Subject: Rental robot arm with gripper

We rent automation by the week to small workshops. We need a six-axis collaborative arm with a two-finger gripper that feeds machines and packs parts from a bench. We plan on 1,000 a year. Our units are dragged between sites, bumped and run by people who have never used a robot, so nothing outside should snag or get cut.

The arm must carry 3 kg at its tool face, gripper included, and leave at least 1.8 kg for the part. Reach is 622 mm from the shoulder axis to the last wrist axis. Every joint should turn at least 135° each way, at 150°/s, and the arm should return to a point within 0.05 mm. The gripper must take anything from thin sheet to parts 100 mm wide, and close fully within 2.5 seconds. One person lifts the whole thing on to the bench, so keep it under 18 kg.

Our benches have four M6 threads on a 110 mm circle, and two 5 mm pins opposite each other on the same circle, 45° from the threads. The tool face must follow ISO 9409-1-50-4-M6, because customers fit their own tools; these need 24 V at 1 A and a few signals. Our control cabinet gives 48 V DC through a 12 A breaker, and the arm should draw no more than 280 W.

Workshops are dusty and coolant splashes, so the arm needs IP54. If the stop button is pressed or the power fails, the arm must stay where it is and the gripper must keep its part.

Joints will fail in hard use. Our depot must be able to take out a dead one with hand tools, whatever angle it stopped at, and fit a fresh one.

## Design

**What the shoulder has to lift**

The worst case is the arm straight out, with the part in nearly closed jaws. I allow 0.9 kg for the gripper, which leaves 2.1 kg for the part. My mass estimates put 6.5 kg of wrist, hand and part at 0.66 m, 2.4 kg of forearm at 0.45 m and 4.8 kg of upper arm at 0.14 m. That is 6.0 kg·m, or about 59 N m at the shoulder. The elbow sees about 28 N m, the first wrist joint about 9 N m.

On these estimates two joint sizes cover this. The large one has a size 20 gear that may carry 64 N m on average and 107 N m at peak; the small one a size 14, for 10 and 36 N m. One size throughout would be simpler, but three large joints in the wrist add some 0.95 kg each. That makes 18.8 kg in all and puts another 15 N m on the shoulder, so both limits break. Small joints throughout fail at the elbow already.

For the reducer I compare planetary with strain wave gears. A good planetary stage with 3 arc minutes of backlash moves the wrist by 0.00087 × 622 = 0.54 mm, ten times the allowance. So it is strain wave, 101:1, with one encoder on the motor and a second on the output. The large motor gives 1.03 × 101 × 0.66 = 68.7 N m continuously, the small one 21 N m. At 150°/s they turn at 2,525 rpm, under their rated 3,000.

A crossed roller bearing carries each output. In the large joint its raceway is about 65 mm across, so a 107 N m tilting moment loads each side with some 1.6 kN. The gear maker has to confirm that rating.

**A joint that comes off closed**

If the housing carried bearings and gear directly, a dead joint would have to be opened, grease and all, on the depot's bench. Instead each drive is a closed cartridge, and the housing is a shell that slides over it from the cap side. Apart from the pilot sunk in the link, nothing on the large drive is wider than Ø82, so shell and seal pass over it.

To remove a drive, the depot takes off cap and drive board, cuts the tie on the wires, undoes the housing screws, ten in a large joint and six in a small one, and slides the shell back. Ten M3 hexagon screws between drive and link then lie open to a 5.5 mm spanner, at any angle and without power. At 107 N m each takes 107 / (10 × 0.037) = 290 N sideways.

Spring-applied brakes act on the rotor: 1.0 N m × 101 holds 101 N m at the large joints, 0.3 × 101 holds 30 N m at the small ones. Either stop line, or loss of supply, releases them to clamp. I estimate 25 ms.

**Ninety wires through one hole**

With the servo drives in the cabinet, six joints of 15 wires each would pass the base joint. At about 0.9 mm each they would fill 57 of the 79 mm² in a 10 mm bore, too tight to twist freely. So each joint has its own drive board, and only eight conductors run through: four for 48 V, two stop lines and a data pair. They pass the hollow shafts and take each joint's turn as twist. In the tightest joint that is 175° over 100 mm, or 1,750° a metre, against 2,500 for the loose PTFE wires. Clamps and ties at the ends keep the twist off the plugs.

**Links**

The upper arm's axis lies 114 mm to the side of the base axis. The elbow brings the forearm back by the same 114 mm, into the plane of the base axis.

The upper arm is a Ø90 tube with a 5 mm wall, as wide as the joints, so there are no steps to catch on. At its 3.5 mm neck, with the screw holes taken off, 107 N m gives about 8 MPa. Its shoulder end is screwed from inside, through the open far end. Once the elbow closes that end no key gets in, so a coupling ring takes ten radial M4 screws there, under a collar held by pegs and adhesive tape.

**The hand**

Sliding jaws with 50 mm of travel each, plus carriages, need a rail some 150 mm long across an 80 mm wrist, open to chips. A parallelogram folds up instead: 55 mm links open the pads to 111 mm and close them fully in a 79° swing. The price is that the fingertips advance 43 mm as they close, and the arm has to follow.

An M6 × 1 screw drives both outer links through one nut. The gear motor's 0.25 N m gives about 370 N at the nut. Leverage is least near mid stroke, where 185 N × 10.6 / 48.6 leaves 40 N a jaw, 39 after friction. With rubber pads at a friction of 0.5, two jaws hold 39 N; a 2.1 kg part weighs 21 N. At that force a swinging arm or wet pads can drop it, so the board ends each grip on the motor's 1.5 A peak, for 73 N a jaw. At rest this holds the part down to a friction of 21 / (2 × 73) = 0.14. Coolant would stay under a smooth pad, so each has eight grooves across it, 1 mm wide and 0.8 mm deep. A fast stop with wet pads may still drop the part, and the pads must be tested with coolant. Wet work also needs fingertips that reach under the part; they aren't in the model yet. The thread's slope is well below its friction angle, so the grip stays when power goes.

**How the pieces are made**

The housings come to 3,000 of each size a year, which suits pressure die casting in A380. That asks for 0.9° of draft inside and walls from 2.5 mm at the rim; pilots and lugs are machined. Base and elbow bend, 1,000 each, are gravity die cast in A356, the bend round a sand core because its inside curves. The bend's Ø72 × 22 spigot is bonded into the forearm tube, where 107 N m of bending shears the glue with 107,000 / (π × 36² × 22) = 1.2 MPa.

Drive parts and tubes are round, so they are turned: mostly 6061, with 7075 for the output flanges and ground 42CrMo4 for the rotor shafts. Caps, collar, gripper covers and the plug's hood are moulded in PC-ABS. The finger links are milled from 7075. Motors, gear sets, bearings, brakes, seals and sockets are bought.

**Putting it together**

Each drive is built, run in and zeroed on the bench. The plug's hood is screwed to the foot. Joints 1 and 2 go on the base, then the upper arm tube. The outer arm is built from the tool end back to the elbow, with each bus section laid as its link goes on. The halves meet at the coupling ring; collar, caps and hand follow. The hand and its board come off the adapter with four screws and no plug, since spring pins carry power and data.

**Against the brief**

- Payload: not yet shown, as the masses are estimates, for 3 kg in all and 2.1 kg for the part. The margins are thin: 59 of 64 N m at the shoulder, 9 of 10 at the wrist. The pieces must be weighed; if they come out heavier, links must be lightened or gears enlarged.
- Reach: met, 280 + 240 + 102 = 622 mm.
- Travel: met by the joints, 150° each way at the elbow and 175° elsewhere. Over a bench the shoulder has to stop near 110°, before the elbow touches the top. The bench sets that stop; the joint itself has 175° against the 135° asked. Reaching 135° there takes a base 280 × 0.707 + 45 − 140 = 103 mm higher: does the buyer need it? The limits are in the controller, which also keeps the links apart; there are no hard stops.
- Speed: met with light loads, at 2,525 of the motors' 3,000 rpm; missed when lifting the full load at full stretch, which the power limit slows.
- Power: missed in the worst case. Shoulder and elbow lifting together at 150°/s need (59 + 28) × 2.62 / 0.66 = 345 W before motor losses. The controller slows such lifts to less than 100°/s to stay at 280 W. The wiring bears the 12 A. May such lifts draw more than 280 W, or does the buyer accept them slower?
- Return within 0.05 mm: to be tested.
- Gripper: met, 0 to 111 mm against 100; 16.4 mm of nut travel at 8.3 mm/s takes 2.0 of the 2.5 s.
- Mass: met at an estimated 15.9 kg, under the 18 kg limit.
- Bench and tool face: met. The foot has four Ø6.7 holes, a 5 mm pin hole and a slot on the 110 mm circle, the tool flange four M6 threads on 50 mm.
- Tool supply: met, 24 V at 1.5 A against 1 A, with six signals, shared with the gripper when it is fitted.
- IP54: to be tested on the arm, which has lip seals at the seams and gaskets under the caps. The gripper's linkage and screw lie open and need cleaning and grease; the screw's bush also needs a seal, to keep coolant off the motor.
- Holding at a stop: met by calculation for the arm, with 101 N m of brake against 59 at the shoulder and 30 against 9 at the wrist, but for the part only at rest and in dry pads; the brake delay is to be tested, and the wet grip in a stop from full speed with 2.1 kg in the jaws.
- Nothing to snag: met from base to tool head, where no cable runs outside. The supply cable's plug would stand some 55 mm out from the foot, so a rounded hood covers it, and leaves 16 mm on each side of a 22 mm plug for thumb and finger. The cable beyond it lies open and needs an armoured sleeve. The gripper's open links can still catch; the controller must park the jaws shut for each move between sites, which folds the links together. The links can also pinch fingers, so the board must drive them at a low current and raise it only at the part's taught width; the pinch force is to be measured.
- Work beside people: not shown. At 150°/s the last wrist axis moves at 2.62 × 0.622 = 1.6 m/s; the controller needs speed and force limits to ISO/TS 15066, and contact forces must be measured.
- Joint swap: met with hand tools. The arm beyond the joint has to be supported, and the wires' contacts pushed out of one plug, which doesn't pass the cable tube.
- The twisted data pair is my main doubt for long life, and needs a life test.

design.py (build123d, millimetres) builds the pieces and their assembly, and ends with product, the parts list, where each made piece names the folder of its shop programs. Its other words: bodies: what moves as one, the first standing still; joins: how the copies of a body hold; joints: a tree, each at 0 in the pose drawn; loops: pins that close a linkage; couples: gears, screws, belts and cables; order: each copy with the way it comes from, and how far; show: about six seconds of the product at work; stands: false if it is held, hung or bolted down; mounted: what a wall, door or bench holds; yearly: how many are made in a year; spec: the ratings, loads, sizes and flows of such a product; drives: what moves each axis; tools: tool points with their payload; harnesses: wires and cables with their ends, holds and runs, cut to length. Part 1 of 3:

FILE: design.py
"""Six-axis collaborative arm, 3 kg and 622 mm, with a two-finger parallelogram gripper."""

from dataclasses import dataclass
from functools import cache
from math import cos, dist, radians, sin, sqrt, tan

from build123d import *


# ---------------------------------------------------------------- arm
BASE_H, UPPER_ARM, FOREARM = 80, 280, 240
POSE = (13, 30, -122.5, -40.5, -44, -2)  # each axis, counted from the upright arm
TRAVEL = (175, 175, 150, 175, 175, 175)  # each way from the upright arm; limits of the controller, which must also keep the links apart
# The ticks at the seams meet with the axes at 0, 90, 0, -90, -90 and 0: the encoders are zeroed there
SPEED, RATIO = 180, 101  # 200 teeth held, 202 teeth driven


@dataclass(frozen=True)
class Size:
    """One size of joint. z runs from the output seam to the cap, and the branch points along x."""

    r: float
    length: float
    ring_t: float
    top: float
    branch_z: float
    branch_x: float
    crotch: float
    # the inside of a joint
    flange_z: float
    head_z: float
    mesh_r: float
    gear_z: float
    bearing_r: float
    bearing_z: float
    brim_z: float
    web_z: float
    stator_r: float
    rotor_r: float
    stack: float
    winding: float
    sleeve_t: float
    sleeve_z: float
    brake_r: float
    brake_z: float
    gear_screw: float
    output_screw: float
    tie_bolt: float
    lead_way: float
    screw_angles: tuple
    tie_angles: tuple

    seat_r = property(lambda s: s.r - 3)  # the pilot of every link seat
    drive_r = property(lambda s: s.r - 4)  # nothing on a drive is wider, so that the housing and its seal slide over it
    seal_r = property(lambda s: s.r - 1.5)
    link_r = property(lambda s: s.bolt_r - 1)
    cap_screw_r = property(lambda s: s.r - 7)
    gear_bolt_r = property(lambda s: s.mesh_r + 4)
    gear_r = property(lambda s: s.mesh_r + 7)
    bolt_r = property(lambda s: s.bearing_r - 3)
    bolt_angles = property(lambda s: s.screw_angles + s.tie_angles)
    lug_angles = property(lambda s: (*s.screw_angles, DOWEL_ANGLE))
    brim_bore_r = property(lambda s: s.bolt_r - 5)
    brim_ring_r = property(lambda s: s.bolt_r - 3.5)  # O-rings, at the middle of their cord
    flange_ring_r = property(lambda s: s.mesh_r + 1)
    inner_seal_z = property(lambda s: s.flange_z - 1 - SEAL_H)
    floor_z = property(lambda s: s.web_z + 4.5)
    lug_z = property(lambda s: s.floor_z + LUG_H)
    stack_z = property(lambda s: s.floor_z + 1 + s.winding)
    lead_z = property(lambda s: s.stack_z + s.stack - 0.5)
    rear_z = property(lambda s: s.sleeve_z - 2)
    shield_z = property(lambda s: s.sleeve_z + 5)
    disc_z = property(lambda s: s.brake_z + DISC_Z)
    reader_z = property(lambda s: s.brake_z + READER_Z)
    reader_dowel = property(lambda s: DOWEL_HOLE + s.reader_z - s.shield_z + READER_T + 1)
    board_z = property(lambda s: s.reader_z + READER_T + BOARD_POST)
    tube_z = property(lambda s: s.reader_z + 7.5)
    washer_z = property(lambda s: s.shield_z + CAP_POST + CAP_FLOOR)
    branch = property(lambda s: Pos(s.branch_x, 0, s.branch_z) * Rot(0, 90, 0) * Rot(0, 0, 180))


LARGE = Size(r=45, length=112, ring_t=3, top=130, branch_z=60, branch_x=54, crotch=4,
             flange_z=7, head_z=8, mesh_r=25.5, gear_z=16, bearing_r=41, bearing_z=31, brim_z=34, web_z=35,
             stator_r=32.5, rotor_r=19.5, stack=24, winding=4, sleeve_t=2, sleeve_z=75,
             brake_r=25, brake_z=95, gear_screw=20, output_screw=16, tie_bolt=55, lead_way=14,
             screw_angles=(30, 60, 90, 120, 150, 210, 240, 270, 300, 330), tie_angles=(75, 165, 255, 345))
SMALL = Size(r=40, length=96, ring_t=2.5, top=111, branch_z=53, branch_x=49, crotch=2.5,
             flange_z=6, head_z=5, mesh_r=18.5, gear_z=13, bearing_r=35, bearing_z=25.5, brim_z=28, web_z=30,
             stator_r=25, rotor_r=14.5, stack=13, winding=4, sleeve_t=3, sleeve_z=60,
             brake_r=22, brake_z=76, gear_screw=16, output_screw=12, tie_bolt=45, lead_way=11,
             screw_angles=(30, 90, 150, 210, 270, 330), tie_angles=(60, 165, 300))
SIZES = (LARGE,) * 3 + (SMALL,) * 3

SEAM, FLANK_BLEND = 0.5, 13
FIT, SEAT_FIT = 0.015, 0.035  # off the radius of a pilot, and of one that joins two links or their pieces
BOND = 0.025  # off the radius of a bonded spigot
PRESS, SLIP = 0.02, 0.03  # off the diameter of a hole that a pin is pressed into, and on that of a reamed one that it slips into
BUSH_PRESS, SEAL_PRESS = 0.015, 0.1  # on the radius of a bush and of a rubber-cased seal, as sold
LEAD_IN = 0.5
CORE_DRAFT, POCKET_DRAFT, RIM_WALL = 0.9, 1.5, 2.5
CAP_WALL, CAP_BEVEL, CAP_FLOOR, CAP_POST, RING_SQUEEZE, SEAL_WASHER = 2.5, (7, 2.5), 2, 40, 0.7, 0.5
CAP_BOSS, CAP_FILLET, CAP_WELL_FILLET, CAP_ROOF_BLEND, CAP_DRAFT = 8, CAP_WALL / 2, 0.4, 4, 1
COUNTERBORE = {2.5: 5.5, 3: 6.5}  # DIN 974-1, for ISO 4762 heads
TICK_W, TICK_L = 1, 3

# Link seat: a pilot recess, ten M3 and a dowel
SEAT_DEPTH, FLANGE_TOP, LINK_THREAD = 2, 5, 7.5
LINK_ANGLES, DOWEL_ANGLE = range(18, 360, 36), 180
DOWEL_D, DOWEL_L, DOWEL_HOLE = 3, 8, 5
RIB_T, BOSS_W, WINDOW = 2.5, 7, (28, 16)

# The lugs that a housing is screwed to its drive by, and the O-rings of the grease room, squeezed by a quarter
LUG_H, LUG_NOSE, LUG_RELIEF, LUG_WAY, LUG_DOWEL_HOLE, HOUSING_SCREW = 10, 2.8, 0.6, 8.4, 3.5, 25
CORD, GROOVE_W, GROOVE_DEPTH, RETAINER_RING_R = 1, 1.5, 0.75, 15.5

# Gear, seals, rotor shaft, cable tube, encoders and boards
GEAR_SCREW_Z, GEAR_THREAD, SPLINE_RIM_Z, SPLINE_SPIGOT, BRIM_LIP = 1.5, 7, 8, (1.2, 1.5), (0.8, 1)
OUTPUT_SEAL_H, SEAL_H, INNER_SEAL_R = 4, 3, 10.5
SHAFT_BORE_R, SHAFT_NOSE_R, SHAFT_END_R, JOURNAL_R, MAGNET_SEAT_R, SHAFT_FLAT = 6.5, 7.5, 8, 8.5, 10, 7.5
ROTOR_BEARING, TUBE_BEARING = (17, 26, 5), (12, 21, 5)  # 6803, 6801
TUBE_BORE_R, TUBE_R, TUBE_WAIST_R, TUBE_START, BUS_GRIP_R = 5, 6, 5.8, -4.5, 1.8
RETAINER_R, RETAINER_T, RETAINER_BOLT_R, SHAFT_SEAL_R = 21, 1.5, 18.5, 11.5
CASE_HUB_R, LEAD_NOTCH = 15, 9
RING_GROOVE_R, RING_GROOVE_W = 8.22, 0.6
BRAKE_BOLT_R, BRAKE_FOOT, BRAKE_HUB_R, BRAKE_SQUARE = 19, 5, 10.2, 18
DISC_Z, MOTOR_DISC, OUTPUT_DISC = 5.3, (20, 24.5), (12, 18)  # 1.7 under the read heads
MOTOR_WEB_Z, OUTPUT_HUB_Z, MOTOR_JACK_R, OUTPUT_JACK_R = 3, 3.5, 14, 9.7
TUBE_FLOAT = 0.5  # between the output disc's hub and the tail bearing, in which the cable tube slides
READER_Z, READER_T, READER_WINDOW = 7, 2, (19.5, 12, 8)
READER_R, READER_EAR, READER_BLEND, READER_DOWEL_R, READER_DOWEL_ANGLES = 27, 6, 4.5, 27, (120, 300)
BOARD_R, BOARD_T, BOARD_HOLE_R, BOARD_POST, POST_R = 33, 1.6, 7, 8, 29
POST_AF, POST_STUD = 4.5, 5
NOTCH_W, NOTCH_R, PLUG_WAY = 7, 30, 10
ENCODER_BOARD, ENCODER_T, ENCODER_HOLES = (13, 26, 27), 1.0, ((19.5, -10.5), (19.5, 10.5))
GEAR_ANGLES, THIRDS = range(0, 360, 30), (60, 180, 300)
CAP_ANGLES, POST_ANGLES = range(45, 360, 90), (105, 240, 345)
BUS_ANGLES, ENCODER_ANGLE, BRAKE_ANGLE, MOTOR_ANGLE = (0, 10), 200, 262, 285

# Base
FOOT_R, FOOT_H, CONE_Z, NECK_BLEND, BASE_WALL, BASE_DECK_Z = 64, 17, 73, 20, 5, 70
FOOT_BOLT_R, FOOT_HOLE, FOOT_PIN, FOOT_SLOT, FOOT_PIN_DEPTH = 55, 6.7, 5, 8, 10
FOOT_ANGLES, FOOT_PIN_ANGLES = range(0, 360, 90), (135, 315)
POCKET_Z, POCKET_R = 21, 6.5
PLATE_R, PLATE_T, PLATE_Z, PLATE_SCREW = 60.5, 1.5, 3.5, (54.5, 12)
INLET_ANGLE, INLET_X, INLET_Z, INLET_PAD, EARTH_Z = 45, 61, 32, 23, 9
TIE_POST, TIE_POST_L = (34, 36), 42  # radius and angle of the post that relieves the socket's wires
HOOD_SIZE, HOOD_WALL, HOOD_LIFT = (126, 62, 51), 3, 0.5  # out from the base axis, across, and up from the bench
HOOD_EAR, HOOD_SCREW_ANGLES, HOOD_SCREW_Z = 38, (-33, 33), 12.5

# Upper arm and forearm
UPPER_L = UPPER_ARM - 2 * LARGE.branch_x
UPPER_BORE_R, COLLAR_W, COLLAR_T, COLLAR_SPLITS = 40, 20, 1.5, (60, 240)
COUPLING_Z, COUPLING_ANGLES, COUPLING_SINK, PEG_D, PEG_Z = 11, range(0, 360, 36), 0.3, 3.5, 2.5
BEND_X, BEND_Z = 60, 54
FORE_L = FOREARM - BEND_X - SMALL.branch_x
BEND_WALL, BEND_DECK, BEND_MOUTH_R, BEND_END_WALL = 4.5, 10, 30, 8
FORE_BORE_R, FORE_SPIGOT, FORE_DOWEL_D, FORE_DOWEL_X = 36, 22, 2, 38

# Tool head, from the seam of joint 6. The face is ISO 9409-1-50-4-M6.
TOOL_SEAM, TOOL_FRONT, TOOL_FACE, BUTTON_Z = 14.5, 43, 47, 32
ISO_SPIGOT_R, ISO_RECESS_R, ISO_RECESS, ISO_BOLT_R, ISO_THREAD, ISO_PIN = 31.5, 15.75, 6.2, 25, 12.5, 6
ISO_ANGLES, TOOL_ANGLES, TOOL_BOLT_R = range(45, 360, 90), [22.5 + 45 * k for k in range(8)], 35.75
BUTTON_ANGLES, SOCKET_ANGLE, BEZEL_D, SOCKET_BEZEL_D, BEZEL_X = (0, 180), 90, 14, 17, 37
TOOL_ROOM_R, TOOL_BORE_R, TOOL_FLOOR, TOOL_WAY = 31, 27, TOOL_FACE - ISO_THREAD - 5, (60, 13, 38.3)  # the M6 holes end blind in the floor
TOOL_POST, TOOL_POST_R, TOOL_POST_ANGLES, TOOL_BOARD_R, TOOL_NOTCH_R = 10, 24, (25, 155, 295), 30, 19
SOCKET_THREAD, SOCKET_BAY, CONTACT_R, CONTACT_DEPTH, CONTACT_PITCH = 15, (20, 19, 5.5), 7, 6.6, 2

# ---------------------------------------------------------------- gripper, z from the tool face
ADAPTER_R, ADAPTER_H, STUD_Z = 40, 32, 24
ADAPTER_FLOOR, ADAPTER_HOLE_R, ADAPTER_ROOM_R = 5, 12, 26
LIGHT_POCKET_R, LIGHT_POCKET_W, LIGHT_ARCS = 27.5, 16, ((-36, 36), (144, 156), (204, 216), (264, 276))  # lighten the adapter
LIGHT_HOLE, LIGHT_ANGLES = (8, 23), [*range(-36, 37, 18), *range(144, 217, 18), 261, 279]  # lighten the body
GRIP_BOARD_R, GRIP_POST, GRIP_POST_R, GRIP_POST_ANGLES = 25, 45, 21, (0, 160, 200)
BODY_R, SHOULDER_Z, SHOULDER_BLEND = 37, 59, 8
BODY_BOLT_R, BODY_ANGLES, BODY_WINDOW = 31, (60, 120, 240, 300), (8, 36, 51)
HEAD_X, HEAD_Y, CROWN_R, CROWN_Z, COVER_T, COVER_Z = 32, 18, 35, 79, 2, 68
GAP_Y, GAP_Z = 11.5, 83
BODY_ROOM_R, MOTOR_Z, THRUST_Z, WELL_Z, WELL_X, WELL_R = 24, 55, 68, 71.5, 25, 6.5
MOTOR_R, MOTOR_L, MOTOR_BOSS_R, MOTOR_BOLT_X, MOTOR_SHAFT = 16, 42, 8, 13, (3, 6.5)
GRIP_BOARD_Z = MOTOR_Z - GRIP_POST - BOARD_T
LINK_L, LINK_ANGLE, LINK_Y, CHEEK_Y, PIN_D = 55, 13, 11, 7.5, 4
PIN_PLAY, SLOT_PLAY, TOE_IN = 0.02, 0.03, 0.2  # the pads lean in by the degrees that play and load splay them
INNER_PIVOT, OUTER_PIVOT = (8.4, 107), (18, 91)
KNUCKLE = (OUTER_PIVOT[0] - INNER_PIVOT[0], OUTER_PIVOT[1] - INNER_PIVOT[1])
OUTER_SIDES, OUTER_WEB, OUTER_POCKETS, STAY, STAY_D = (-6.5, 4.5), (16, 46), ((18, 34), (36, 44)), (12.5, 0), 2.5
INNER_R, INNER_WINDOWS, INNER_FORK, CUTTER_R = 3.6, ((11, 26),), 28.5, 2.2
FORK_ANGLE, FORK_SLOT, FORK_L, FORK_W, NUT_PIN_D = 137, 8.5, 16.5, 9.5, 3
NUT, NUT_FOOT, NUT_PIN_X, NUT_TRAVEL = (23, 14.6, 10), 4, 8.5, 16.4
NUT_Z = OUTER_PIVOT[1] + (NUT_PIN_X - OUTER_PIVOT[0]) * tan(radians(LINK_ANGLE + FORK_ANGLE))
THRUST_BEARING, THRUST_BUSH, LOCK_NUT = (6, 12, 4.5), (8, 12, 1, 4), (10, 3)  # F6-12M; bush: seat, flange, its thickness, length
LEAD, LEAD_R, LEAD_RELIEF_R, LEAD_HUB_R, LEAD_HUB = 1, 3, 2.3, 5.5, (57.5, THRUST_Z - THRUST_BEARING[2])
DRIVE_PIN_D, DRIVE_PIN_Z, DRIVE_SLOT = 2, 59, (2.2, 3)
PALM_X, PALM_Z, PALM_SCREWS = 3.8, (102.8, 112), (105, 110)
GUIDE_Y, GUIDE_Z, GUIDE_PLAY = 4.3, 76.2, 0.04  # the palm's two legs, which the nut slides on
LEAD_SPAN = (WELL_Z + THRUST_BUSH[2], PALM_Z[0] - 0.5)
FINGER_Y, FINGER_SEAT, BUSH_R = 7.3, 12, 2.75
TIP_Y, TIP_T, TIP_Z, TIP_SCREW, PAD_T = 8.5, 5, (9, 45), (5.2, 16), 1.5
PAD_GROOVE, PAD_GROOVES = (1, 0.8), range(-14, 15, 4)  # width and depth; places along the pad

UP = (Align.CENTER, Align.CENTER, Align.MIN)
DOWN = (Align.CENTER, Align.CENTER, Align.MAX)
FLIP = Rot(180, 0, 0)


# ---------------------------------------------------------------- shared features
def polar(r, angle, z=0):
    return (r * cos(radians(angle)), r * sin(radians(angle)), z)


def around(r, angles, z=0):
    """Places on a circle, each with its x pointing outward."""
    return [Rot(0, 0, a) * Pos(r, 0, z) for a in angles]


def radial(r, angles, z):
    """Places on a cylinder, each with its z pointing outward."""
    return [place * Rot(0, 90, 0) for place in around(r, angles, z)]


def chamfered(corners):
    """An outline from corners (r, z), or (r, z, chamfer)."""
    points = []
    for k, corner in enumerate(corners):
        if len(corner) == 2:
            points.append(corner)
            continue
        r, z, size = corner
        for other in (corners[k - 1], corners[(k + 1) % len(corners)]):
            share = size / dist((r, z), other[:2])
            points.append((r + (other[0] - r) * share, z + (other[1] - z) * share))
    return points


def half_section(corners):
    """The sketch that a round piece is revolved from."""
    with BuildSketch(Plane.XZ) as section:
        Polygon(*chamfered(corners), align=None)
    return section.sketch


def turned(corners):
    with BuildPart() as piece:
        revolve(half_section(corners), Axis.Z)
    return piece.part


def band(r0, r1, z0, z1):
    return [(r0, z0), (r1, z0), (r1, z1), (r0, z1)]


def bore(places, d, depth):
    """Holes that go down the z of each place, in the piece being built."""
    with Locations(*places):
        Cylinder(d / 2, depth, align=DOWN, mode=Mode.SUBTRACT)


def seat_profile(s):
    return [(0, -SEAT_DEPTH), (s.seat_r, -SEAT_DEPTH), (s.seat_r, -LEAD_IN), (s.seat_r + 2 * LEAD_IN, LEAD_IN), (0, LEAD_IN)]


def link_seat(s, place, thread=LINK_THREAD):
    """Cuts the seat that an output flange or an arm tube is screwed into."""
    add(place * turned(seat_profile(s)), mode=Mode.SUBTRACT)
    bore([place * p for p in around(s.link_r, LINK_ANGLES, -SEAT_DEPTH)], 3, thread)
    bore([place * p for p in around(s.link_r, [DOWEL_ANGLE], -SEAT_DEPTH)], DOWEL_D - PRESS, DOWEL_HOLE)


def link_holes(s, top=FLANGE_TOP):
    """Cuts the screw and dowel holes of a flange that goes into a link seat."""
    bore(around(s.link_r, LINK_ANGLES, top), 3.4, top + SEAT_DEPTH)
    bore([p * FLIP for p in around(s.link_r, [DOWEL_ANGLE], -SEAT_DEPTH)], DOWEL_D + 0.1, DOWEL_HOLE)


def groove_r(ring_r):
    """The middle of a face groove, whose outer wall the O-ring lies against."""
    return ring_r + (CORD - GROOVE_W) / 2


def ring_groove(ring_r, place):
    """Cuts an O-ring's groove down the z of the place."""
    r = groove_r(ring_r)
    add(place * turned(band(r - GROOVE_W / 2, r + GROOVE_W / 2, -GROOVE_DEPTH, 0)), mode=Mode.SUBTRACT)


def zero_tick(s, place):
    """Cuts the tick of a seam, down the z of the place, on its -x side."""
    bore([place * Pos(-s.r, 0)], TICK_W, TICK_L)


def notches(angles, r=NOTCH_R, wide=NOTCH_W, mode=Mode.SUBTRACT):
    """Cuts wire notches into the rim of the sketch being built."""
    with Locations(*around(r + 10, angles)):
        SlotCenterToCenter(20, wide, mode=mode)


# ---------------------------------------------------------------- housings and caps
def tee_skin(s, z0, z1, x1):
    """Barrel and branch of one diameter, with a blend that widens from the crotch to the flanks."""
    r, mid, far = s.r, s.branch_z, s.r + s.crotch
    rise = 2 * far - FLANK_BLEND
    with BuildPart() as barrel:
        with Locations(Pos(0, 0, z0) * Rot(0, 0, 180)):
            Cylinder(r, z1 - z0, align=UP)
        saddle = [(0, mid - FLANK_BLEND), (2 * r, mid - rise), (2 * r, mid + rise), (0, mid + FLANK_BLEND)]
        extrude(half_section(saddle), amount=2 * r, both=True, mode=Mode.SUBTRACT)
    with BuildPart() as branch:
        with Locations(Pos(0, 0, mid) * Rot(0, 90, 0)):
            Cylinder(r, x1, align=UP)
        mitre = [(FLANK_BLEND, mid), (rise, mid - 2 * r), (rise, mid + 2 * r)]
        extrude(half_section(mitre), amount=2 * r, both=True, mode=Mode.INTERSECT)
    faces = [*barrel.faces().filter_by(GeomType.CYLINDER), *barrel.faces().filter_by(Axis.Z),
             *branch.faces().filter_by(GeomType.CYLINDER), *branch.faces().filter_by(Axis.X)]
    arc = (1, sqrt(0.5), 1)
    for side in (1, -1):
        flank = [Edge.make_line((0, side * r, mid - FLANK_BLEND), (0, side * r, mid + FLANK_BLEND))]
        for up in (1, -1):
            rows = [[(x, side * y, mid + up * z) for x, z in ((w, w + blend), (w, w), (w + blend, w))]
                    for w, y, blend in ((r, 0, s.crotch), (r, r, s.crotch), (0, r, FLANK_BLEND))]
            faces.append(Face.make_bezier_surface(rows, [[a * b for a in arc] for b in arc]))
            flank.append(Edge.make_bezier(*rows[-1], weights=list(arc)))
        faces.append(Face(Wire(flank)))
    return Solid(Shell(faces)).fix()


def gear_room(s):
    """The housing's inside from the output seam to the pilot of the drive."""
    stop = SEAM + OUTPUT_SEAL_H
    return [(0, 0), (s.seal_r + 2 * LEAD_IN, 0), (s.seal_r, SEAM + LEAD_IN), (s.seal_r, stop), (s.drive_r + 1, stop),
            (s.drive_r + LEAD_IN, s.brim_z - LEAD_IN), (s.drive_r, s.brim_z), (s.drive_r, s.floor_z), (0, s.floor_z)]


def wall_r(s, z):
    return s.r - RIM_WALL - tan(radians(CORE_DRAFT)) * (s.length - z)


def motor_room(s):
    """The housing's inside from that pilot to the cap."""
    z0, z1 = s.floor_z - LUG_RELIEF, s.length + 1
    return [(0, z0), (wall_r(s, z0), z0), (wall_r(s, z1), z1), (0, z1)]


def cast_lugs(s):
    """The lugs as cast, before their noses and both their faces are milled."""
    with BuildPart() as lugs:
        with BuildSketch(Plane.XY.offset(s.floor_z - LUG_RELIEF)):
            notches(s.lug_angles, s.bolt_r, BOSS_W, Mode.ADD)
        extrude(amount=LUG_H + 2 * LUG_RELIEF, taper=POCKET_DRAFT)
        Cylinder(s.r - 1, s.length, align=UP, mode=Mode.INTERSECT)
    return lugs.part


def drive_dowel(s):
    return around(s.bolt_r, [DOWEL_ANGLE], s.floor_z)[0]


def branch_rooms(s):
    """The pockets between the ribs of the branch, and the wire window in its middle."""
    face = Plane(s.branch).offset(-SEAT_DEPTH + 1)
    with BuildPart() as rooms:
        with BuildSketch(face):
            Circle(s.r - 4.5)
            SlotOverall(WINDOW[0] + 2 * RIB_T, WINDOW[1] + 2 * RIB_T, mode=Mode.SUBTRACT)
            with Locations(*around(s.r / 2, LINK_ANGLES)):
                Rectangle(s.r, RIB_T, mode=Mode.SUBTRACT)
            with Locations(*around(s.link_r + 5, LINK_ANGLES)):
                SlotCenterToCenter(10, BOSS_W, mode=Mode.SUBTRACT)
            with Locations(*around(s.link_r + 5, [DOWEL_ANGLE])):
                SlotCenterToCenter(10, 2 * DOWEL_D, mode=Mode.SUBTRACT)
            offset(amount=-1)
            offset(amount=1)
        extrude(amount=0.55 * s.r - s.branch_x, taper=POCKET_DRAFT)
        with Locations(Rot(0, 0, 180)):
            Cylinder(s.r - 0.3, s.length, align=UP, mode=Mode.SUBTRACT)
        with BuildSketch(face):
            SlotOverall(*WINDOW)
        extrude(amount=s.r - 6 - s.branch_x, taper=POCKET_DRAFT)
    return rooms.part


def branch_tick(s):
    """Cast into the branch's seam, for the tick of the joint that is screwed to it."""
    with BuildPart() as tick:
        with Locations((s.branch_x, s.r, s.branch_z)):
            Box(2 * TICK_L, TICK_W, TICK_W)
    return tick.part


@cache
def make_housing(s):
    """A shell that slides over its drive from the cap side, and stops with its lugs on the motor case."""
    with BuildPart() as housing:
        add(tee_skin(s, SEAM, s.length, s.branch_x))
        revolve(half_section(motor_room(s)), Axis.Z, mode=Mode.SUBTRACT)
        with BuildPart():
            add(cast_lugs(s))
            revolve(half_section(band(s.bolt_r - LUG_NOSE, s.r, 0, s.lug_z)), Axis.Z, mode=Mode.INTERSECT)
        revolve(half_section(gear_room(s)), Axis.Z, mode=Mode.SUBTRACT)
        add(branch_rooms(s), mode=Mode.SUBTRACT)
        add(branch_tick(s), mode=Mode.SUBTRACT)
        zero_tick(s, Pos(0, 0, SEAM) * FLIP)
        link_seat(s, s.branch)
        bore(around(s.bolt_r, s.screw_angles, s.lug_z), 3.4, LUG_H)
        bore([drive_dowel(s) * FLIP], DOWEL_D + SLIP, LUG_DOWEL_HOLE)
    return housing.part


def cap_sizes(s):
    """The cap's height, and that of the posts' tops, over its rim."""
    rim = s.length + s.ring_t
    return s.top - rim, s.shield_z + CAP_POST - rim


def cap_outside(s):
    (h, post), (wide, high) = cap_sizes(s), CAP_BEVEL
    well, deep = COUNTERBORE[2.5] / 2, h - post - CAP_FLOOR
    with BuildPart() as outside:
        revolve(half_section([(0, 0), (s.r, 0), (s.r - 0.25, h - high), (s.r - wide, h), (0, h)]), Axis.Z)
        fillet(outside.edges().filter_by(GeomType.CIRCLE).sort_by(Axis.Z)[1], 1.2)
        with Locations(*around(s.cap_screw_r, CAP_ANGLES, post + CAP_FLOOR)):
            Cone(well, well + deep * tan(radians(CAP_DRAFT)), deep, align=UP, mode=Mode.SUBTRACT)
        fillet(outside.edges(Select.LAST).filter_by(GeomType.CIRCLE).group_by(Axis.Z)[0], CAP_WELL_FILLET)
    return outside.part


def cap_inside(s):
    """Wall, roof and screw bosses meet in rounds of half the wall."""
    (h, post), (wide, high) = cap_sizes(s), CAP_BEVEL
    r, roof = s.r - CAP_WALL, h - CAP_WALL
    eave = roof - high + 0.8
    with BuildPart() as inside:
        revolve(half_section([(0, 0), (r, 0), (r - 0.2, eave), (s.r - wide - 0.5, roof), (0, roof)]), Axis.Z)
        fillet(inside.edges().filter_by(GeomType.CIRCLE).sort_by(Axis.Z)[-1], CAP_ROOF_BLEND)
        with BuildSketch(Plane.XY.offset(post)):
            with Locations(*around(s.cap_screw_r + 4, CAP_ANGLES)):
                SlotCenterToCenter(8, CAP_BOSS)
        extrude(amount=h - post, taper=-2, mode=Mode.SUBTRACT)
        fillet(inside.edges(Select.NEW) + inside.edges().filter_by_position(Axis.Z, eave - 0.01, eave + 0.01), CAP_FILLET)
        with Locations(*around(s.cap_screw_r, CAP_ANGLES, post)):
            Cylinder(1.5, CAP_FLOOR, align=UP)
    return inside.part


def make_cap(s):
    with BuildPart() as cap:
        add(cap_outside(s))
        add(cap_inside(s), mode=Mode.SUBTRACT)
    return cap.part


def make_cap_ring(s):
    """The orange gasket. Its lip centres it in the housing, and the cap flattens its bead as it comes down on its posts."""
    t, h, lip = s.ring_t, s.ring_t + RING_SQUEEZE, s.r - RIM_WALL - 0.1
    bead = [(s.r - 0.3, t), (s.r - 0.7, h), (s.r - 1.8, h), (s.r - 2.2, t)]
    return turned([(lip - 1.1, -1.5), (lip, -1.5), (lip, 0), (s.r, 0), (s.r, t), *bead, (lip - 1.1, t)])


# ---------------------------------------------------------------- made pieces inside a joint
def motor_case_profile(s):
    seat, hub, spigot, pilot, sleeve = ROTOR_BEARING[1] / 2, s.floor_z + 2, s.brim_bore_r - FIT, s.drive_r - SEAT_FIT, s.stator_r + s.sleeve_t
    return [(seat, s.web_z, 0.3), (spigot - 1.5, s.web_z), (spigot - 1.5, s.brim_z - 1), (spigot, s.brim_z - 1, 0.3), (spigot, s.brim_z),
            (pilot, s.brim_z), (pilot, s.floor_z, LEAD_IN), (sleeve, s.floor_z), (sleeve, s.sleeve_z), (s.stator_r, s.sleeve_z, 0.3),
            (s.stator_r, s.stack_z), (s.stator_r - 1, s.stack_z), (s.stator_r - 1, hub), (11.5, hub), (11.5, s.web_z + ROTOR_BEARING[2]),
            (seat, s.web_z + ROTOR_BEARING[2])]


def make_motor_case(s):
    """Sleeve for the stator, and bulkhead for the front rotor bearing. Its spigot centres the gear, its rim the housing."""
    with BuildPart() as case:
        revolve(half_section(motor_case_profile(s)), Axis.Z)
        revolve(half_section(band(CASE_HUB_R, s.stator_r - 1, s.floor_z, s.stack_z)), Axis.Z, mode=Mode.SUBTRACT)
        with Locations(*around(s.stator_r, [MOTOR_ANGLE], s.lead_z)):
            Box(LEAD_NOTCH, LEAD_NOTCH, s.stack, align=UP, mode=Mode.SUBTRACT)
        ring_groove(s.brim_ring_r, Pos(0, 0, s.brim_z) * FLIP)
        ring_groove(RETAINER_RING_R, Pos(0, 0, s.web_z) * FLIP)
        bore(around(s.bolt_r, s.bolt_angles, s.floor_z), 3.4, s.floor_z - s.brim_z)
        bore([drive_dowel(s)], DOWEL_D - PRESS, s.floor_z - s.brim_z)
        bore(around(RETAINER_BOLT_R, THIRDS, s.floor_z), 2.5, s.floor_z - s.web_z)
    return case.part


def output_flange_profile(s):
    pilot, relief, land = s.seat_r - SEAT_FIT, s.flange_z - 1, s.mesh_r - 1
    rim = [(s.gear_r + 1, s.head_z), (s.gear_r + 1, SPLINE_RIM_Z)] if s.head_z < SPLINE_RIM_Z else []
    return [(TUBE_R, -SEAT_DEPTH), (pilot, -SEAT_DEPTH, LEAD_IN), (pilot, 0), (s.drive_r, 0), (s.drive_r, s.head_z, 0.8), *rim,
            (s.gear_r, SPLINE_RIM_Z, 0.2), (s.gear_r, s.flange_z), (land, s.flange_z), (land, relief), (INNER_SEAL_R, relief, 0.3),
            (INNER_SEAL_R, s.inner_seal_z), (TUBE_R, s.inner_seal_z)]


def make_output_flange(s):
    """Centres the circular spline, closes the gear room, and carries the seal on the rotor shaft's nose."""
    with BuildPart() as flange:
        revolve(half_section(output_flange_profile(s)), Axis.Z)
        ring_groove(s.flange_ring_r, Pos(0, 0, s.flange_z))
        link_holes(s, s.head_z)
        bore(around(s.gear_bolt_r, GEAR_ANGLES, s.flange_z), 3.4, s.flange_z + SEAT_DEPTH)
        bore(around(s.gear_bolt_r, GEAR_ANGLES, GEAR_SCREW_Z), COUNTERBORE[3], GEAR_SCREW_Z + SEAT_DEPTH)
    return flange.part


def cable_tube_profile(s):
    front, rear, collar = s.inner_seal_z, s.brake_z + OUTPUT_HUB_Z, TUBE_R + 0.25
    return [(TUBE_BORE_R, TUBE_START), (TUBE_R - FIT, TUBE_START, 0.3), (TUBE_R - FIT, front), (collar, front), (collar, rear),
            (TUBE_R - 0.01, rear), (TUBE_R - 0.01, s.tube_z, 0.3), (TUBE_BORE_R, s.tube_z)]


def shaft_span(s):
    return s.inner_seal_z + 1.3, s.brake_z + 2


def tube_waist(s):
    """From and to: the tube is relieved all along the rotor shaft, and keeps a collar at each end."""
    start, end = shaft_span(s)
    return start - 0.5, end + 0.5


def make_cable_tube(s):
    with BuildPart() as tube:
        revolve(half_section(cable_tube_profile(s)), Axis.Z)
        revolve(half_section(band(TUBE_WAIST_R, SHAFT_BORE_R, *tube_waist(s))), Axis.Z, mode=Mode.SUBTRACT)
    return tube.part


def rotor_shaft_rounds(s):
    """Radius, from and to of what is ground: the inner seal's track, the wave generator's seat, both journals (k5), and the hubs' seat."""
    journal, tip, (cam, hubs) = JOURNAL_R + 0.003, SHAFT_END_R - FIT, shaft_flats(s)
    return ((SHAFT_NOSE_R - FIT, shaft_span(s)[0], cam[0]), (tip, *cam), (journal, s.gear_z, s.web_z + ROTOR_BEARING[2]),
            (journal, s.rear_z, hubs[0]), (tip, *hubs))


def rotor_shaft_profile(s):
    (nose, start, cam), _, (journal, _, shoulder), _, (tip, _, end) = rotor_shaft_rounds(s)
    seat = MAGNET_SEAT_R - BOND
    return [(SHAFT_BORE_R, start), (nose, start, 0.4), (nose, cam), (tip, cam + 0.6), (tip, s.gear_z), (journal, s.gear_z, 0.2), (journal, shoulder),
            (seat, shoulder), (seat, s.stack_z - 3), (11, s.stack_z - 3), (11, s.stack_z), (seat, s.stack_z), (seat, s.rear_z, 0.3),
            (journal, s.rear_z), (journal, s.shield_z + 1, 0.2), (tip, s.shield_z + 1), (tip, end, 0.3), (SHAFT_BORE_R, end)]


def shaft_flats(s):
    """From and to: the flats that drive the wave generator and the brake hub."""
    return (s.flange_z + 1, s.gear_z), (s.shield_z + 1, shaft_span(s)[1])


def make_rotor_shaft(s):
    with BuildPart() as shaft:
        revolve(half_section(rotor_shaft_profile(s)), Axis.Z)
        revolve(half_section(band(RING_GROOVE_R, MAGNET_SEAT_R, s.web_z - RING_GROOVE_W, s.web_z)), Axis.Z, mode=Mode.SUBTRACT)
        for z0, z1 in shaft_flats(s):
            with Locations((SHAFT_FLAT + 1, 0, z0)):
                Box(2, 10, z1 - z0, align=UP, mode=Mode.SUBTRACT)
    return shaft.part


RETAINER_PROFILE = [(SHAFT_SEAL_R, -4, 0.3), (13.5, -4, 0.3), (13.5, -RETAINER_T), (RETAINER_R, -RETAINER_T), (RETAINER_R, 0),
                    (10.75, 0), (10.75, -1), (SHAFT_SEAL_R, -1)]


def make_retaining_plate():
    """Clamps the front rotor bearing, and carries the shaft seal."""
    with BuildPart() as plate:
        revolve(half_section(RETAINER_PROFILE), Axis.Z)
        bore(around(RETAINER_BOLT_R, THIRDS), 2.8, RETAINER_T)
    return plate.part


READER_DOWELS = around(READER_DOWEL_R, READER_DOWEL_ANGLES)


def end_shield_profile(s):
    seat, pilot, rim = ROTOR_BEARING[1] / 2, s.stator_r - FIT, s.drive_r - 0.25
    return [(seat, s.rear_z, 0.3), (pilot, s.rear_z, LEAD_IN), (pilot, s.sleeve_z), (rim, s.sleeve_z), (rim, s.shield_z, 0.3),
            (10.5, s.shield_z), (10.5, s.shield_z - 1), (seat, s.shield_z - 1)]


def shield_notches(s):
    """Angles, radius and width of the ways for the bus's plug, the motor's leads and the housing's lugs."""
    floor = s.stator_r + 0.3
    return (BUS_ANGLES, floor + PLUG_WAY / 2, PLUG_WAY), ([MOTOR_ANGLE], floor + s.lead_way / 2, s.lead_way), (s.lug_angles, s.bolt_r, LUG_WAY)


def make_end_shield(s):
    """Carries the rear rotor bearing, the brake and all posts. Tie bolts into the output bearing draw it on to the motor case."""
    with BuildPart() as shield:
        revolve(half_section(end_shield_profile(s)), Axis.Z)
        with BuildSketch(Plane.XY.offset(s.sleeve_z)):
            for ways in shield_notches(s):
                notches(*ways, Mode.ADD)
        extrude(amount=5, mode=Mode.SUBTRACT)
        bore(around(s.bolt_r, s.tie_angles, s.shield_z), 3.4, 7)
        bore([Pos(0, 0, s.shield_z) * p for p in READER_DOWELS], DOWEL_D - PRESS, 7)
        for r, angles in ((s.cap_screw_r, CAP_ANGLES), (POST_R, POST_ANGLES), (BRAKE_BOLT_R, THIRDS)):
            bore(around(r, angles, s.shield_z), 2.5, 7)
    return shield.part


MOTOR_HUB_PROFILE = [(SHAFT_END_R, -3, 0.3), (9.5, -3), (9.5, 0.5), (MOTOR_DISC[1], 0.5), (MOTOR_DISC[1], DISC_Z),
                     (MOTOR_DISC[0] - BOND, DISC_Z), (MOTOR_DISC[0] - BOND, DISC_Z + 1, 0.3), (18.7, DISC_Z + 1), (18.7, MOTOR_WEB_Z),
                     (SHAFT_END_R, MOTOR_WEB_Z)]
OUTPUT_HUB_PROFILE = [(TUBE_R, OUTPUT_HUB_Z), (OUTPUT_DISC[1], OUTPUT_HUB_Z), (OUTPUT_DISC[1], DISC_Z), (OUTPUT_DISC[0] - BOND, DISC_Z),
                      (OUTPUT_DISC[0] - BOND, DISC_Z + 1, 0.3), (7.4, DISC_Z + 1), (7.4, READER_Z - TUBE_FLOAT), (TUBE_R, READER_Z - TUBE_FLOAT)]
READER_SEAT_R = TUBE_BEARING[1] / 2 - 0.009  # N7
READER_PROFILE = [(READER_SEAT_R, 0, 0.3), (BOARD_R, 0), (BOARD_R, READER_T), (12.3, READER_T), (12.3, 6, 0.3), (9, 6),
                  (9, TUBE_BEARING[2]), (READER_SEAT_R, TUBE_BEARING[2])]
MOTOR_JACKS, OUTPUT_JACKS = around(MOTOR_JACK_R, (0, 180), MOTOR_WEB_Z), around(OUTPUT_JACK_R, (0, 180), DISC_Z + 1)


def disc_hub(profile, jacks):
    """Sits on low-strength retaining compound; two M2.5 screws jack it off when the brake is changed."""
    with BuildPart() as hub:
        revolve(half_section(profile), Axis.Z)
        bore(jacks, 2.5, 4)
    return hub.part


def make_motor_disc_hub():
    return disc_hub(MOTOR_HUB_PROFILE, MOTOR_JACKS)


def make_output_disc_hub():
    return disc_hub(OUTPUT_HUB_PROFILE, OUTPUT_JACKS)


def reader_outline():
    """A disc with ears for its posts and dowels; the wires and the housing's lugs pass between them."""
    with BuildSketch() as outline:
        Circle(READER_R)
        for r, angles in ((POST_R, POST_ANGLES), (READER_DOWEL_R, READER_DOWEL_ANGLES)):
            with Locations(*around(r / 2, angles)):
                SlotCenterToCenter(r, READER_EAR)
        offset(amount=READER_BLEND)
        offset(amount=-READER_BLEND)
    return outline.sketch


def make_reader_plate():
    """Steadies the tail of the cable tube, and holds the encoder board over both discs. Two dowels in the end shield centre and clock it."""
    turn = Rot(0, 0, ENCODER_ANGLE)
    with BuildPart() as plate:
        revolve(half_section(READER_PROFILE), Axis.Z)
        extrude(reader_outline(), amount=6, mode=Mode.INTERSECT)
        with BuildSketch():
            with Locations(turn * Pos(READER_WINDOW[0], 0)):
                RectangleRounded(*READER_WINDOW[1:], 1.6)
        extrude(amount=READER_T, mode=Mode.SUBTRACT)
        bore(around(POST_R, POST_ANGLES, READER_T), 2.8, READER_T)
        bore([p * FLIP for p in READER_DOWELS], DOWEL_D + SLIP, READER_T)
        bore([turn * Pos(x, y, READER_T) for x, y in ENCODER_HOLES], 2, READER_T)
    return plate.part


def make_encoder_board():
    x0, x1, wide = ENCODER_BOARD
    with BuildPart() as board:
        with Locations(((x0 + x1) / 2, 0)):
            Box(x1 - x0, wide, ENCODER_T, align=UP)
        bore([Pos(x, y, ENCODER_T) for x, y in ENCODER_HOLES], 2.2, ENCODER_T)
    return board.part


# Between the two pegs of each Nano-Fit socket, with x out of its mouth
TUBE_PLUG = around(20.5, [160])[0] * Rot(0, 0, 180)
BRANCH_PLUG = Pos(12, 13) * Rot(0, 0, -36)
MOTOR_PLUG = around(17.8, [MOTOR_ANGLE])[0]
TOOL_PLUG = around(15.5, [55])[0] * Rot(0, 0, 180)


def peg_holes(plugs, apart):
    bore([plug * Pos(0, y, BOARD_T) for plug in plugs for y in (apart / 2, -apart / 2)], 1.7, BOARD_T)


def make_drive_board():
    """Notched for the wires and the cap posts. Both sizes of joint have this board, each with its own fuse."""
    with BuildPart() as board:
        with BuildSketch():
            Circle(BOARD_R)
            notches([*BUS_ANGLES, ENCODER_ANGLE, BRAKE_ANGLE, MOTOR_ANGLE])
            notches(CAP_ANGLES, SMALL.cap_screw_r)
        extrude(amount=BOARD_T)
        bore([Pos(0, 0, BOARD_T)], 2 * BOARD_HOLE_R, BOARD_T)
        bore(around(POST_R, POST_ANGLES, BOARD_T), 2.7, BOARD_T)
        peg_holes([TUBE_PLUG, BRANCH_PLUG], 7.5)
        peg_holes([MOTOR_PLUG], 5)
    return board.part


# ---------------------------------------------------------------- bought units of a joint
# Teeth, balls, rollers, windings and the waves and turns of springs and rings aren't drawn
def make_rigid_ring(s):
    """Its ground spigot centres it in the output bearing's inner ring."""
    spigot, top = s.mesh_r + SPLINE_SPIGOT[0] - 0.005, s.gear_z + SPLINE_SPIGOT[1]
    with BuildPart() as ring:
        revolve(half_section([(s.mesh_r, s.flange_z), (s.gear_r - FIT, s.flange_z, 0.4), (s.gear_r - FIT, s.gear_z), (spigot, s.gear_z),
                              (spigot, top, 0.3), (s.mesh_r + 0.2, top), (s.mesh_r, s.gear_z)]), Axis.Z)
        bore(around(s.gear_bolt_r, GEAR_ANGLES, s.gear_z), 3.4, s.gear_z)
    return ring.part


def make_flexspline(s):
    """Hat type: toothed cup, diaphragm and brim, whose lip centres it on the output bearing."""
    cup, rim, lip, low = s.mesh_r - 0.05, s.bearing_r - 0.03, s.bearing_r - BRIM_LIP[0], s.bearing_z - BRIM_LIP[1]
    with BuildPart() as spline:
        revolve(half_section([(cup - 0.8, s.flange_z + 0.5), (cup, s.flange_z + 0.5), (cup, s.gear_z), (cup - 0.4, s.gear_z + 1),
                              (cup - 0.4, s.bearing_z), (lip, s.bearing_z), (lip, low), (rim, low), (rim, s.brim_z, LEAD_IN),
                              (s.brim_bore_r, s.brim_z), (s.brim_bore_r, s.bearing_z + 0.5), (cup - 0.8, s.bearing_z + 0.5)]), Axis.Z)
        bore(around(s.bolt_r, s.bolt_angles, s.brim_z), 3.4, 4)
    return spline.part


def flat_bore(z0, z1):
    """Cuts the bore with one flat that fits the ends of the rotor shaft."""
    with BuildSketch(Plane.XY.offset(z0)) as hole:
        Circle(SHAFT_END_R)
        with Locations((SHAFT_FLAT + FIT + 1, 0)):
            Rectangle(2, 10, mode=Mode.SUBTRACT)
    extrude(hole.sketch, amount=z1 - z0, mode=Mode.SUBTRACT)


def make_wave_generator(s):
    """The cam in its thin ball bearing, at its mean diameter."""
    z0, z1, r = s.flange_z + 1, s.gear_z, s.mesh_r - 0.9
    with BuildPart() as cam:
        revolve(half_section([(0, z0), (r, z0, LEAD_IN), (r, z1), (r - 1.2, z1), (r - 1.2, z1 - 1), (r - 4, z1 - 1), (r - 4, z1), (0, z1)]), Axis.Z)
        flat_bore(z0, z1)
    return cam.part


def raceway(s, gap):
    r, z = s.link_r - 4.8 + gap, (s.gear_z + s.bearing_z) / 2
    return r, [(r, z - 2), (r + 2, z), (r, z + 2)]


def make_roller_inner(s):
    (r, vee), hole = raceway(s, 0), s.mesh_r + 0.2
    recess, deep = s.mesh_r + SPLINE_SPIGOT[0], s.gear_z + SPLINE_SPIGOT[1] + 0.2
    with BuildPart() as ring:
        revolve(half_section([(hole, deep), (recess, deep), (recess, s.gear_z), (r, s.gear_z), *vee, (r, s.bearing_z - 1), (hole, s.bearing_z - 1)]), Axis.Z)
        bore([p * FLIP for p in around(s.gear_bolt_r, GEAR_ANGLES, s.gear_z)], 3, GEAR_THREAD)
    return ring.part


def make_roller_outer(s):
    (r, vee), step, low = raceway(s, 0.05), s.bearing_r - BRIM_LIP[0] - 0.005, s.bearing_z - BRIM_LIP[1] - 0.2
    with BuildPart() as ring:
        revolve(half_section([(r, s.gear_z + 0.5), (s.bearing_r, s.gear_z + 0.5, 0.3), (s.bearing_r, low, 0.3), (step, low), (step, s.bearing_z, 0.2),
                              (r, s.bearing_z), *vee[::-1]]), Axis.Z)
        ring_groove(s.brim_ring_r, Pos(0, 0, s.bearing_z))
        bore(around(s.bolt_r, s.bolt_angles, s.bearing_z), 3, 9)
    return ring.part


def make_lip_seal(shaft_r, bore_r, h):
    """Its back lies at z = 0; the lip points to the grease."""
    return turned([(shaft_r + 0.6, 0), (bore_r + SEAL_PRESS, 0), (bore_r + SEAL_PRESS, h, 0.3), (bore_r - 1, h), (bore_r - 1, 1), (shaft_r + 1.3, 1),
                   (shaft_r + 0.7, h - 0.5), (shaft_r - 0.1, h - 0.5), (shaft_r - 0.1, h - 1)])


def make_stator(s):
    z0, z1, gap, coil = s.stack_z, s.stack_z + s.stack, s.rotor_r + 0.5, s.stator_r - 1.6
    return turned([(gap, z0), (gap + 1, z0), (gap + 1, z0 - s.winding, 1), (coil, z0 - s.winding, 1), (coil, z0),
                   (s.stator_r - BOND, z0), (s.stator_r - BOND, z1), (coil, z1), (coil, z1 + s.winding, 0.5),
                   (gap + 1, z1 + s.winding, 1), (gap + 1, z1), (gap, z1)])


def make_magnet_rotor(s):
    return turned(band(MAGNET_SEAT_R, s.rotor_r, s.stack_z, s.stack_z + s.stack + 1))


def make_inner_ring(bearing):
    r, h = bearing[0] / 2 + 1.45, bearing[2]
    return turned([(bearing[0] / 2, 0), (r, 0), (r, h / 2 - 1), (r + 1, h / 2), (r, h / 2 + 1), (r, h), (bearing[0] / 2, h)])


def make_outer_ring(bearing):
    r0, r1, h = bearing[0] / 2 + 1.7, bearing[1] / 2, bearing[2]
    return turned([(r0, 0), (r1, 0, 0.3), (r1, h, 0.3), (r0, h), (r0, h / 2 + 0.8), (r0 + 0.8, h / 2), (r0, h / 2 - 0.8)])


def make_wave_spring():
    """At its working height."""
    return turned(band(10.8, 12.8, 0, 1))


def make_brake_body(s):
    """Pressure plate, armature and coil in one case."""
    h = s.brake_z - s.shield_z
    with BuildPart() as body:
        revolve(half_section([(10.8, 0), (s.brake_r, 0), (s.brake_r, h, LEAD_IN), (10.8, h), (10.8, 3.6), (15.8, 3.6), (15.8, 1.4), (10.8, 1.4)]), Axis.Z)
        bore(around(BRAKE_BOLT_R, THIRDS, h), 2.8, h)
        bore(around(BRAKE_BOLT_R, THIRDS, h), 4.8, h - BRAKE_FOOT)
    return body.part


def brake_square(play=0):
    with BuildSketch() as square:
        Circle(BRAKE_HUB_R + play / 2)
        Rectangle(BRAKE_SQUARE + play, BRAKE_SQUARE + play, rotation=45, mode=Mode.INTERSECT)
    return square.sketch


def make_brake_hub(s):
    h = s.brake_z - s.shield_z - 4
    with BuildPart() as hub:
        extrude(brake_square(), amount=h)
        flat_bore(0, h)
    return hub.part


def make_brake_disc():
    """Slides along the square hub, so that the armature clamps it on both faces."""
    with BuildPart() as disc:
        Cylinder(15.3, 2, align=UP)
        extrude(brake_square(0.1), amount=2, mode=Mode.SUBTRACT)
    return disc.part


def make_code_disc(radii):
    return turned([(radii[0], 0, 0.3), (radii[1], 0), (radii[1], 1), (radii[0], 1)])


def make_sealing_washer():
    return turned(band(1.27, 2.3, 0, SEAL_WASHER))


def make_shaft_ring():
    """Two turns of flat wire, against the bearing at z = 0."""
    return turned(band(RING_GROOVE_R, RING_GROOVE_R + 1.4, -0.5, 0))


def make_guard_ring():
    """Grips the end of the cable tube, which lies at z = 0, and covers its edge."""
    return turned([(TUBE_R - 0.1, -2.2), (7.3, -2.2), (7.3, 1, 0.4), (TUBE_BORE_R - 0.2, 1, LEAD_IN), (TUBE_BORE_R - 0.2, 0), (TUBE_R - 0.1, 0)])


def make_bus_clamp():
    """Snaps into the drive board and grips the bus on the axis, so that no twist reaches the plug. Its slit isn't drawn"""
    lip, top = BOARD_HOLE_R + 0.8, BOARD_T + 0.8
    return turned([(BUS_GRIP_R, -1.2, 0.4), (lip, -1.2, 0.7), (lip, 0), (BOARD_HOLE_R, 0), (BOARD_HOLE_R, BOARD_T), (lip, BOARD_T), (lip, top),
                   (BUS_GRIP_R, top, 0.8)])

def make_tool_bus_clamp():
    """Grips the bus in the tool end of the last cable tube. Its slit isn't drawn"""
    return turned([(BUS_GRIP_R, 0, 0.4), (TUBE_BORE_R + SEAL_PRESS, 0), (TUBE_BORE_R + SEAL_PRESS, 4, LEAD_IN), (BUS_GRIP_R, 4, 0.4)])


# ---------------------------------------------------------------- standard parts
HEADS = {2: (3.8, 1.5), 2.5: (4.5, 2), 3: (5.5, 2.5), 4: (7, 3), 5: (8.5, 4), 6: (10, 5)}  # ISO 4762: head, key


def socket_screw(corners, key, top, depth):
    with BuildPart() as screw:
        revolve(half_section(corners), Axis.Z)
        with BuildSketch(Plane.XY.offset(top)):
            RegularPolygon(key / 2, 6, major_radius=False)
        extrude(amount=-depth, mode=Mode.SUBTRACT)
    return screw.part


@cache
def make_cap_screw(d, length):
    head, key = HEADS[d]
    return socket_screw([(0, -length), (d / 2, -length), (d / 2, 0), (head / 2, 0), (head / 2, d), (0, d)], key, d, 0.55 * d)


def make_button_screw(d, length, head, h):
    corners = [(0, -length), (d / 2, -length), (d / 2, 0), (head / 2, 0), (head / 2 - 0.2, 0.4 * h), (0.45 * d, h), (0, h)]
    return socket_screw(corners, d - 1, h, 0.6 * h)


def make_hex_screw(length):
    """ISO 4017 M3."""
    with BuildPart() as screw:
        with BuildSketch():
            RegularPolygon(5.5 / 2, 6, major_radius=False)
        extrude(amount=2)
        Cylinder(1.5, length, align=DOWN)
    return screw.part


def make_o_ring(r):
    with BuildPart() as ring:
        Torus(r, CORD / 2)
    return ring.part


def make_countersunk_screw():
    """ISO 10642 M4x10."""
    return socket_screw([(0, -10), (2, -10), (2, -2.48), (4.48, 0), (0, 0)], 2.5, 0, 1.8)


def make_lock_nut():
    """ISO 4035 M6."""
    key, h = LOCK_NUT
    with BuildPart() as nut:
        with BuildSketch():
            RegularPolygon(key / 2, 6, major_radius=False)
        extrude(amount=h)
        revolve(half_section([(LEAD_R, 0), (key / 2, 0), (key / 2 + 1, 0.58), (key / 2 + 1, h - 0.58), (key / 2, h), (LEAD_R, h)]), Axis.Z, mode=Mode.INTERSECT)
    return nut.part


def make_dowel(d, length):
    return turned([(0, 0), (d / 2, 0, d / 10), (d / 2, length, d / 10), (0, length)])


def make_slotted_pin(d, length):
    """ISO 8752, as closed by its hole."""
    with BuildPart() as pin:
        revolve(half_section([(0.3 * d, 0), ((d + PRESS) / 2, 0, d / 10), ((d + PRESS) / 2, length, d / 10), (0.3 * d, length)]), Axis.Z)
        Box(d, d / 10, length, align=(Align.MIN, Align.CENTER, Align.MIN), mode=Mode.SUBTRACT)
    return pin.part


@cache
def make_post(length):
    """Hexagon spacer, M2.5 male and female."""
    with BuildPart() as post:
        with BuildSketch():
            RegularPolygon(POST_AF / 2, 6, major_radius=False, rotation=30)
        extrude(amount=length)
        Cylinder(1.25, POST_STUD, align=DOWN)
        bore([Pos(0, 0, length)], 2.5, 5.5)
    return post.part


# ---------------------------------------------------------------- base
BASE_SEAT = Pos(0, 0, BASE_H) * Rot(0, 0, 180)
INLET = radial(INLET_X, [INLET_ANGLE], INLET_Z)[0]
EARTH = radial(FOOT_R - 0.5, [INLET_ANGLE], EARTH_Z)[0]
HOOD = Rot(0, 0, INLET_ANGLE)
HOOD_SCREWS = radial(FOOT_R + HOOD_WALL - 0.3, HOOD_SCREW_ANGLES, HOOD_SCREW_Z)
PLATE_SCREWS = [Rot(0, 0, a) * Pos(*PLATE_SCREW) for a in FOOT_ANGLES]


def vees(r, z):
    """Four right-angled vees, their points rounded by r about the foot's bolts."""
    point = FOOT_BOLT_R - r * sqrt(2)
    with BuildSketch(Plane.XY.offset(z)) as sketch:
        with Locations(*around(0, FOOT_ANGLES)):
            Polygon((point, 0), (point + 28, -28), (point + 28, 28), align=None)
        fillet(sketch.vertices().sort_by_distance((0, 0, 0))[:4], r)
    return sketch.sketch


def plate_outline(gap=0, corner=3.5):
    """The recess under the base, which runs inside the bolts and pins."""
    with BuildSketch() as outline:
        Circle(PLATE_R - gap)
        with Locations(*around(FOOT_BOLT_R + 5, [*FOOT_ANGLES, *FOOT_PIN_ANGLES])):
            SlotCenterToCenter(10, 14 + 2 * gap, mode=Mode.SUBTRACT)
        fillet([v for v in outline.vertices() if Vector(v).length > PLATE_R - gap - 0.1], corner)
    return outline.sketch


def base_outside(stock=0):
    """With stock, as cast: longer at both ends, and with draft on the foot's rim."""
    with BuildPart() as outside:
        revolve(half_section([(0, -stock), (FOOT_R + stock, -stock), (FOOT_R, FOOT_H), (LARGE.r + 0.2, CONE_Z),
                              (LARGE.r - stock / 35, BASE_H + stock), (0, BASE_H + stock)]), Axis.Z)
        fillet(outside.edges().filter_by(GeomType.CIRCLE).sort_by(Axis.Z)[-2], NECK_BLEND)
        extrude(vees(POCKET_R, POCKET_Z), amount=CONE_Z - POCKET_Z - 4, taper=-1, mode=Mode.SUBTRACT)
        with BuildSketch(Plane.XY.offset(FOOT_H - 2)):
            with Locations(*around(INLET_X - 9, [INLET_ANGLE])):
                RectangleRounded(21, INLET_PAD + 4, 3)
        extrude(amount=INLET_Z + INLET_PAD / 2 - FOOT_H + 4, taper=1)
    return outside.part


def base_inside(stock=0):
    r = FOOT_R - BASE_WALL - 1
    with BuildPart() as inside:
        revolve(half_section([(0, -stock), (r + 0.5, -stock), (r, FOOT_H), (LARGE.r - BASE_WALL, BASE_DECK_Z, 2),
                              (BEND_MOUTH_R, BASE_DECK_Z), (BEND_MOUTH_R - 0.5, BASE_H + stock), (0, BASE_H + stock)]), Axis.Z)
        extrude(vees(POCKET_R + BASE_WALL, -2), amount=BASE_DECK_Z + 2, taper=-1, mode=Mode.SUBTRACT)
        with Locations(*around(FOOT_BOLT_R + 4, FOOT_PIN_ANGLES, -2)):
            Cone(12, 13.5, BASE_DECK_Z, align=UP, mode=Mode.SUBTRACT)
    return inside.part


def make_base():
    pin, slot = around(FOOT_BOLT_R, FOOT_PIN_ANGLES)
    with BuildPart() as base:
        add(base_outside())
        add(base_inside(), mode=Mode.SUBTRACT)
        extrude(plate_outline(), amount=PLATE_Z, mode=Mode.SUBTRACT)
        link_seat(LARGE, BASE_SEAT, BASE_H - SEAT_DEPTH - BASE_DECK_Z)
        zero_tick(LARGE, BASE_SEAT)
        bore(around(FOOT_BOLT_R, FOOT_ANGLES, POCKET_Z), FOOT_HOLE, POCKET_Z)
        bore([Pos(polar(*TIE_POST, BASE_H))], 2.5, BASE_H - BASE_DECK_Z)
        bore([pin * FLIP], FOOT_PIN, FOOT_PIN_DEPTH)
        with BuildSketch():
            with Locations(slot):
                SlotOverall(FOOT_SLOT, FOOT_PIN)
        extrude(amount=FOOT_PIN_DEPTH, mode=Mode.SUBTRACT)
        bore([p * Pos(0, 0, PLATE_Z) * FLIP for p in PLATE_SCREWS], 3, 8)
        bore([INLET * FLIP], INLET_PAD, 3)
        bore([INLET], 16, 16)
        bore([EARTH * Pos(0, 0, 1)], 10, 1)
        bore([EARTH], 4, 7)
        bore([HOOD * p for p in HOOD_SCREWS], 3, 8.5)  # blind, so that the foot stays closed
    return base.part


def make_base_plate():
    with BuildPart() as plate:
        extrude(plate_outline(0.4), amount=PLATE_T)
        bore([p * Pos(0, 0, PLATE_T) for p in PLATE_SCREWS], 3.4, PLATE_T)
    return plate.part


def hood_outline(inset=0):
    """An arch, with draft on its sides."""
    half, low, top = HOOD_SIZE[1] / 2 - inset, HOOD_LIFT - inset, HOOD_SIZE[2] - inset
    with BuildSketch(Plane.YZ) as outline:
        Polygon((-half, low), (half, low), (half - 1, top), (1 - half, top), align=None)
        fillet([v for v in outline.vertices() if v.Y > FOOT_H], 10 - inset)
    return outline.sketch


def make_plug_hood():
    """Covers the supply cable's plug, which is put in by hand through the open end. Two ears lie on the foot's rim."""
    with BuildPart() as hood:
        extrude(hood_outline(), amount=HOOD_SIZE[0], dir=(1, 0, 0))
        fillet(hood.faces().sort_by(Axis.X)[-1].edges().sort_by(Axis.Z)[1:], 2)
        with BuildSketch(Plane.XY.offset(HOOD_LIFT)):
            SlotArc(Edge.make_circle(FOOT_R + 1, start_angle=-HOOD_EAR, end_angle=HOOD_EAR), 2 * (HOOD_WALL - 1))
        extrude(amount=FOOT_H - 2 * HOOD_LIFT)
        extrude(hood_outline(HOOD_WALL), amount=HOOD_SIZE[0] + 1, dir=(1, 0, 0), mode=Mode.SUBTRACT)
        revolve(half_section([(0, 0), (FOOT_R, 0), (FOOT_R, FOOT_H), (FOOT_R + 0.5, FOOT_H), (LARGE.r + 0.7, CONE_Z), (0, CONE_Z)]),
                Axis.Z, mode=Mode.SUBTRACT)
        bore(HOOD_SCREWS, 3.4, HOOD_WALL + 1)
        bore([p * FLIP for p in HOOD_SCREWS], 6.5, 1)
    return hood.part
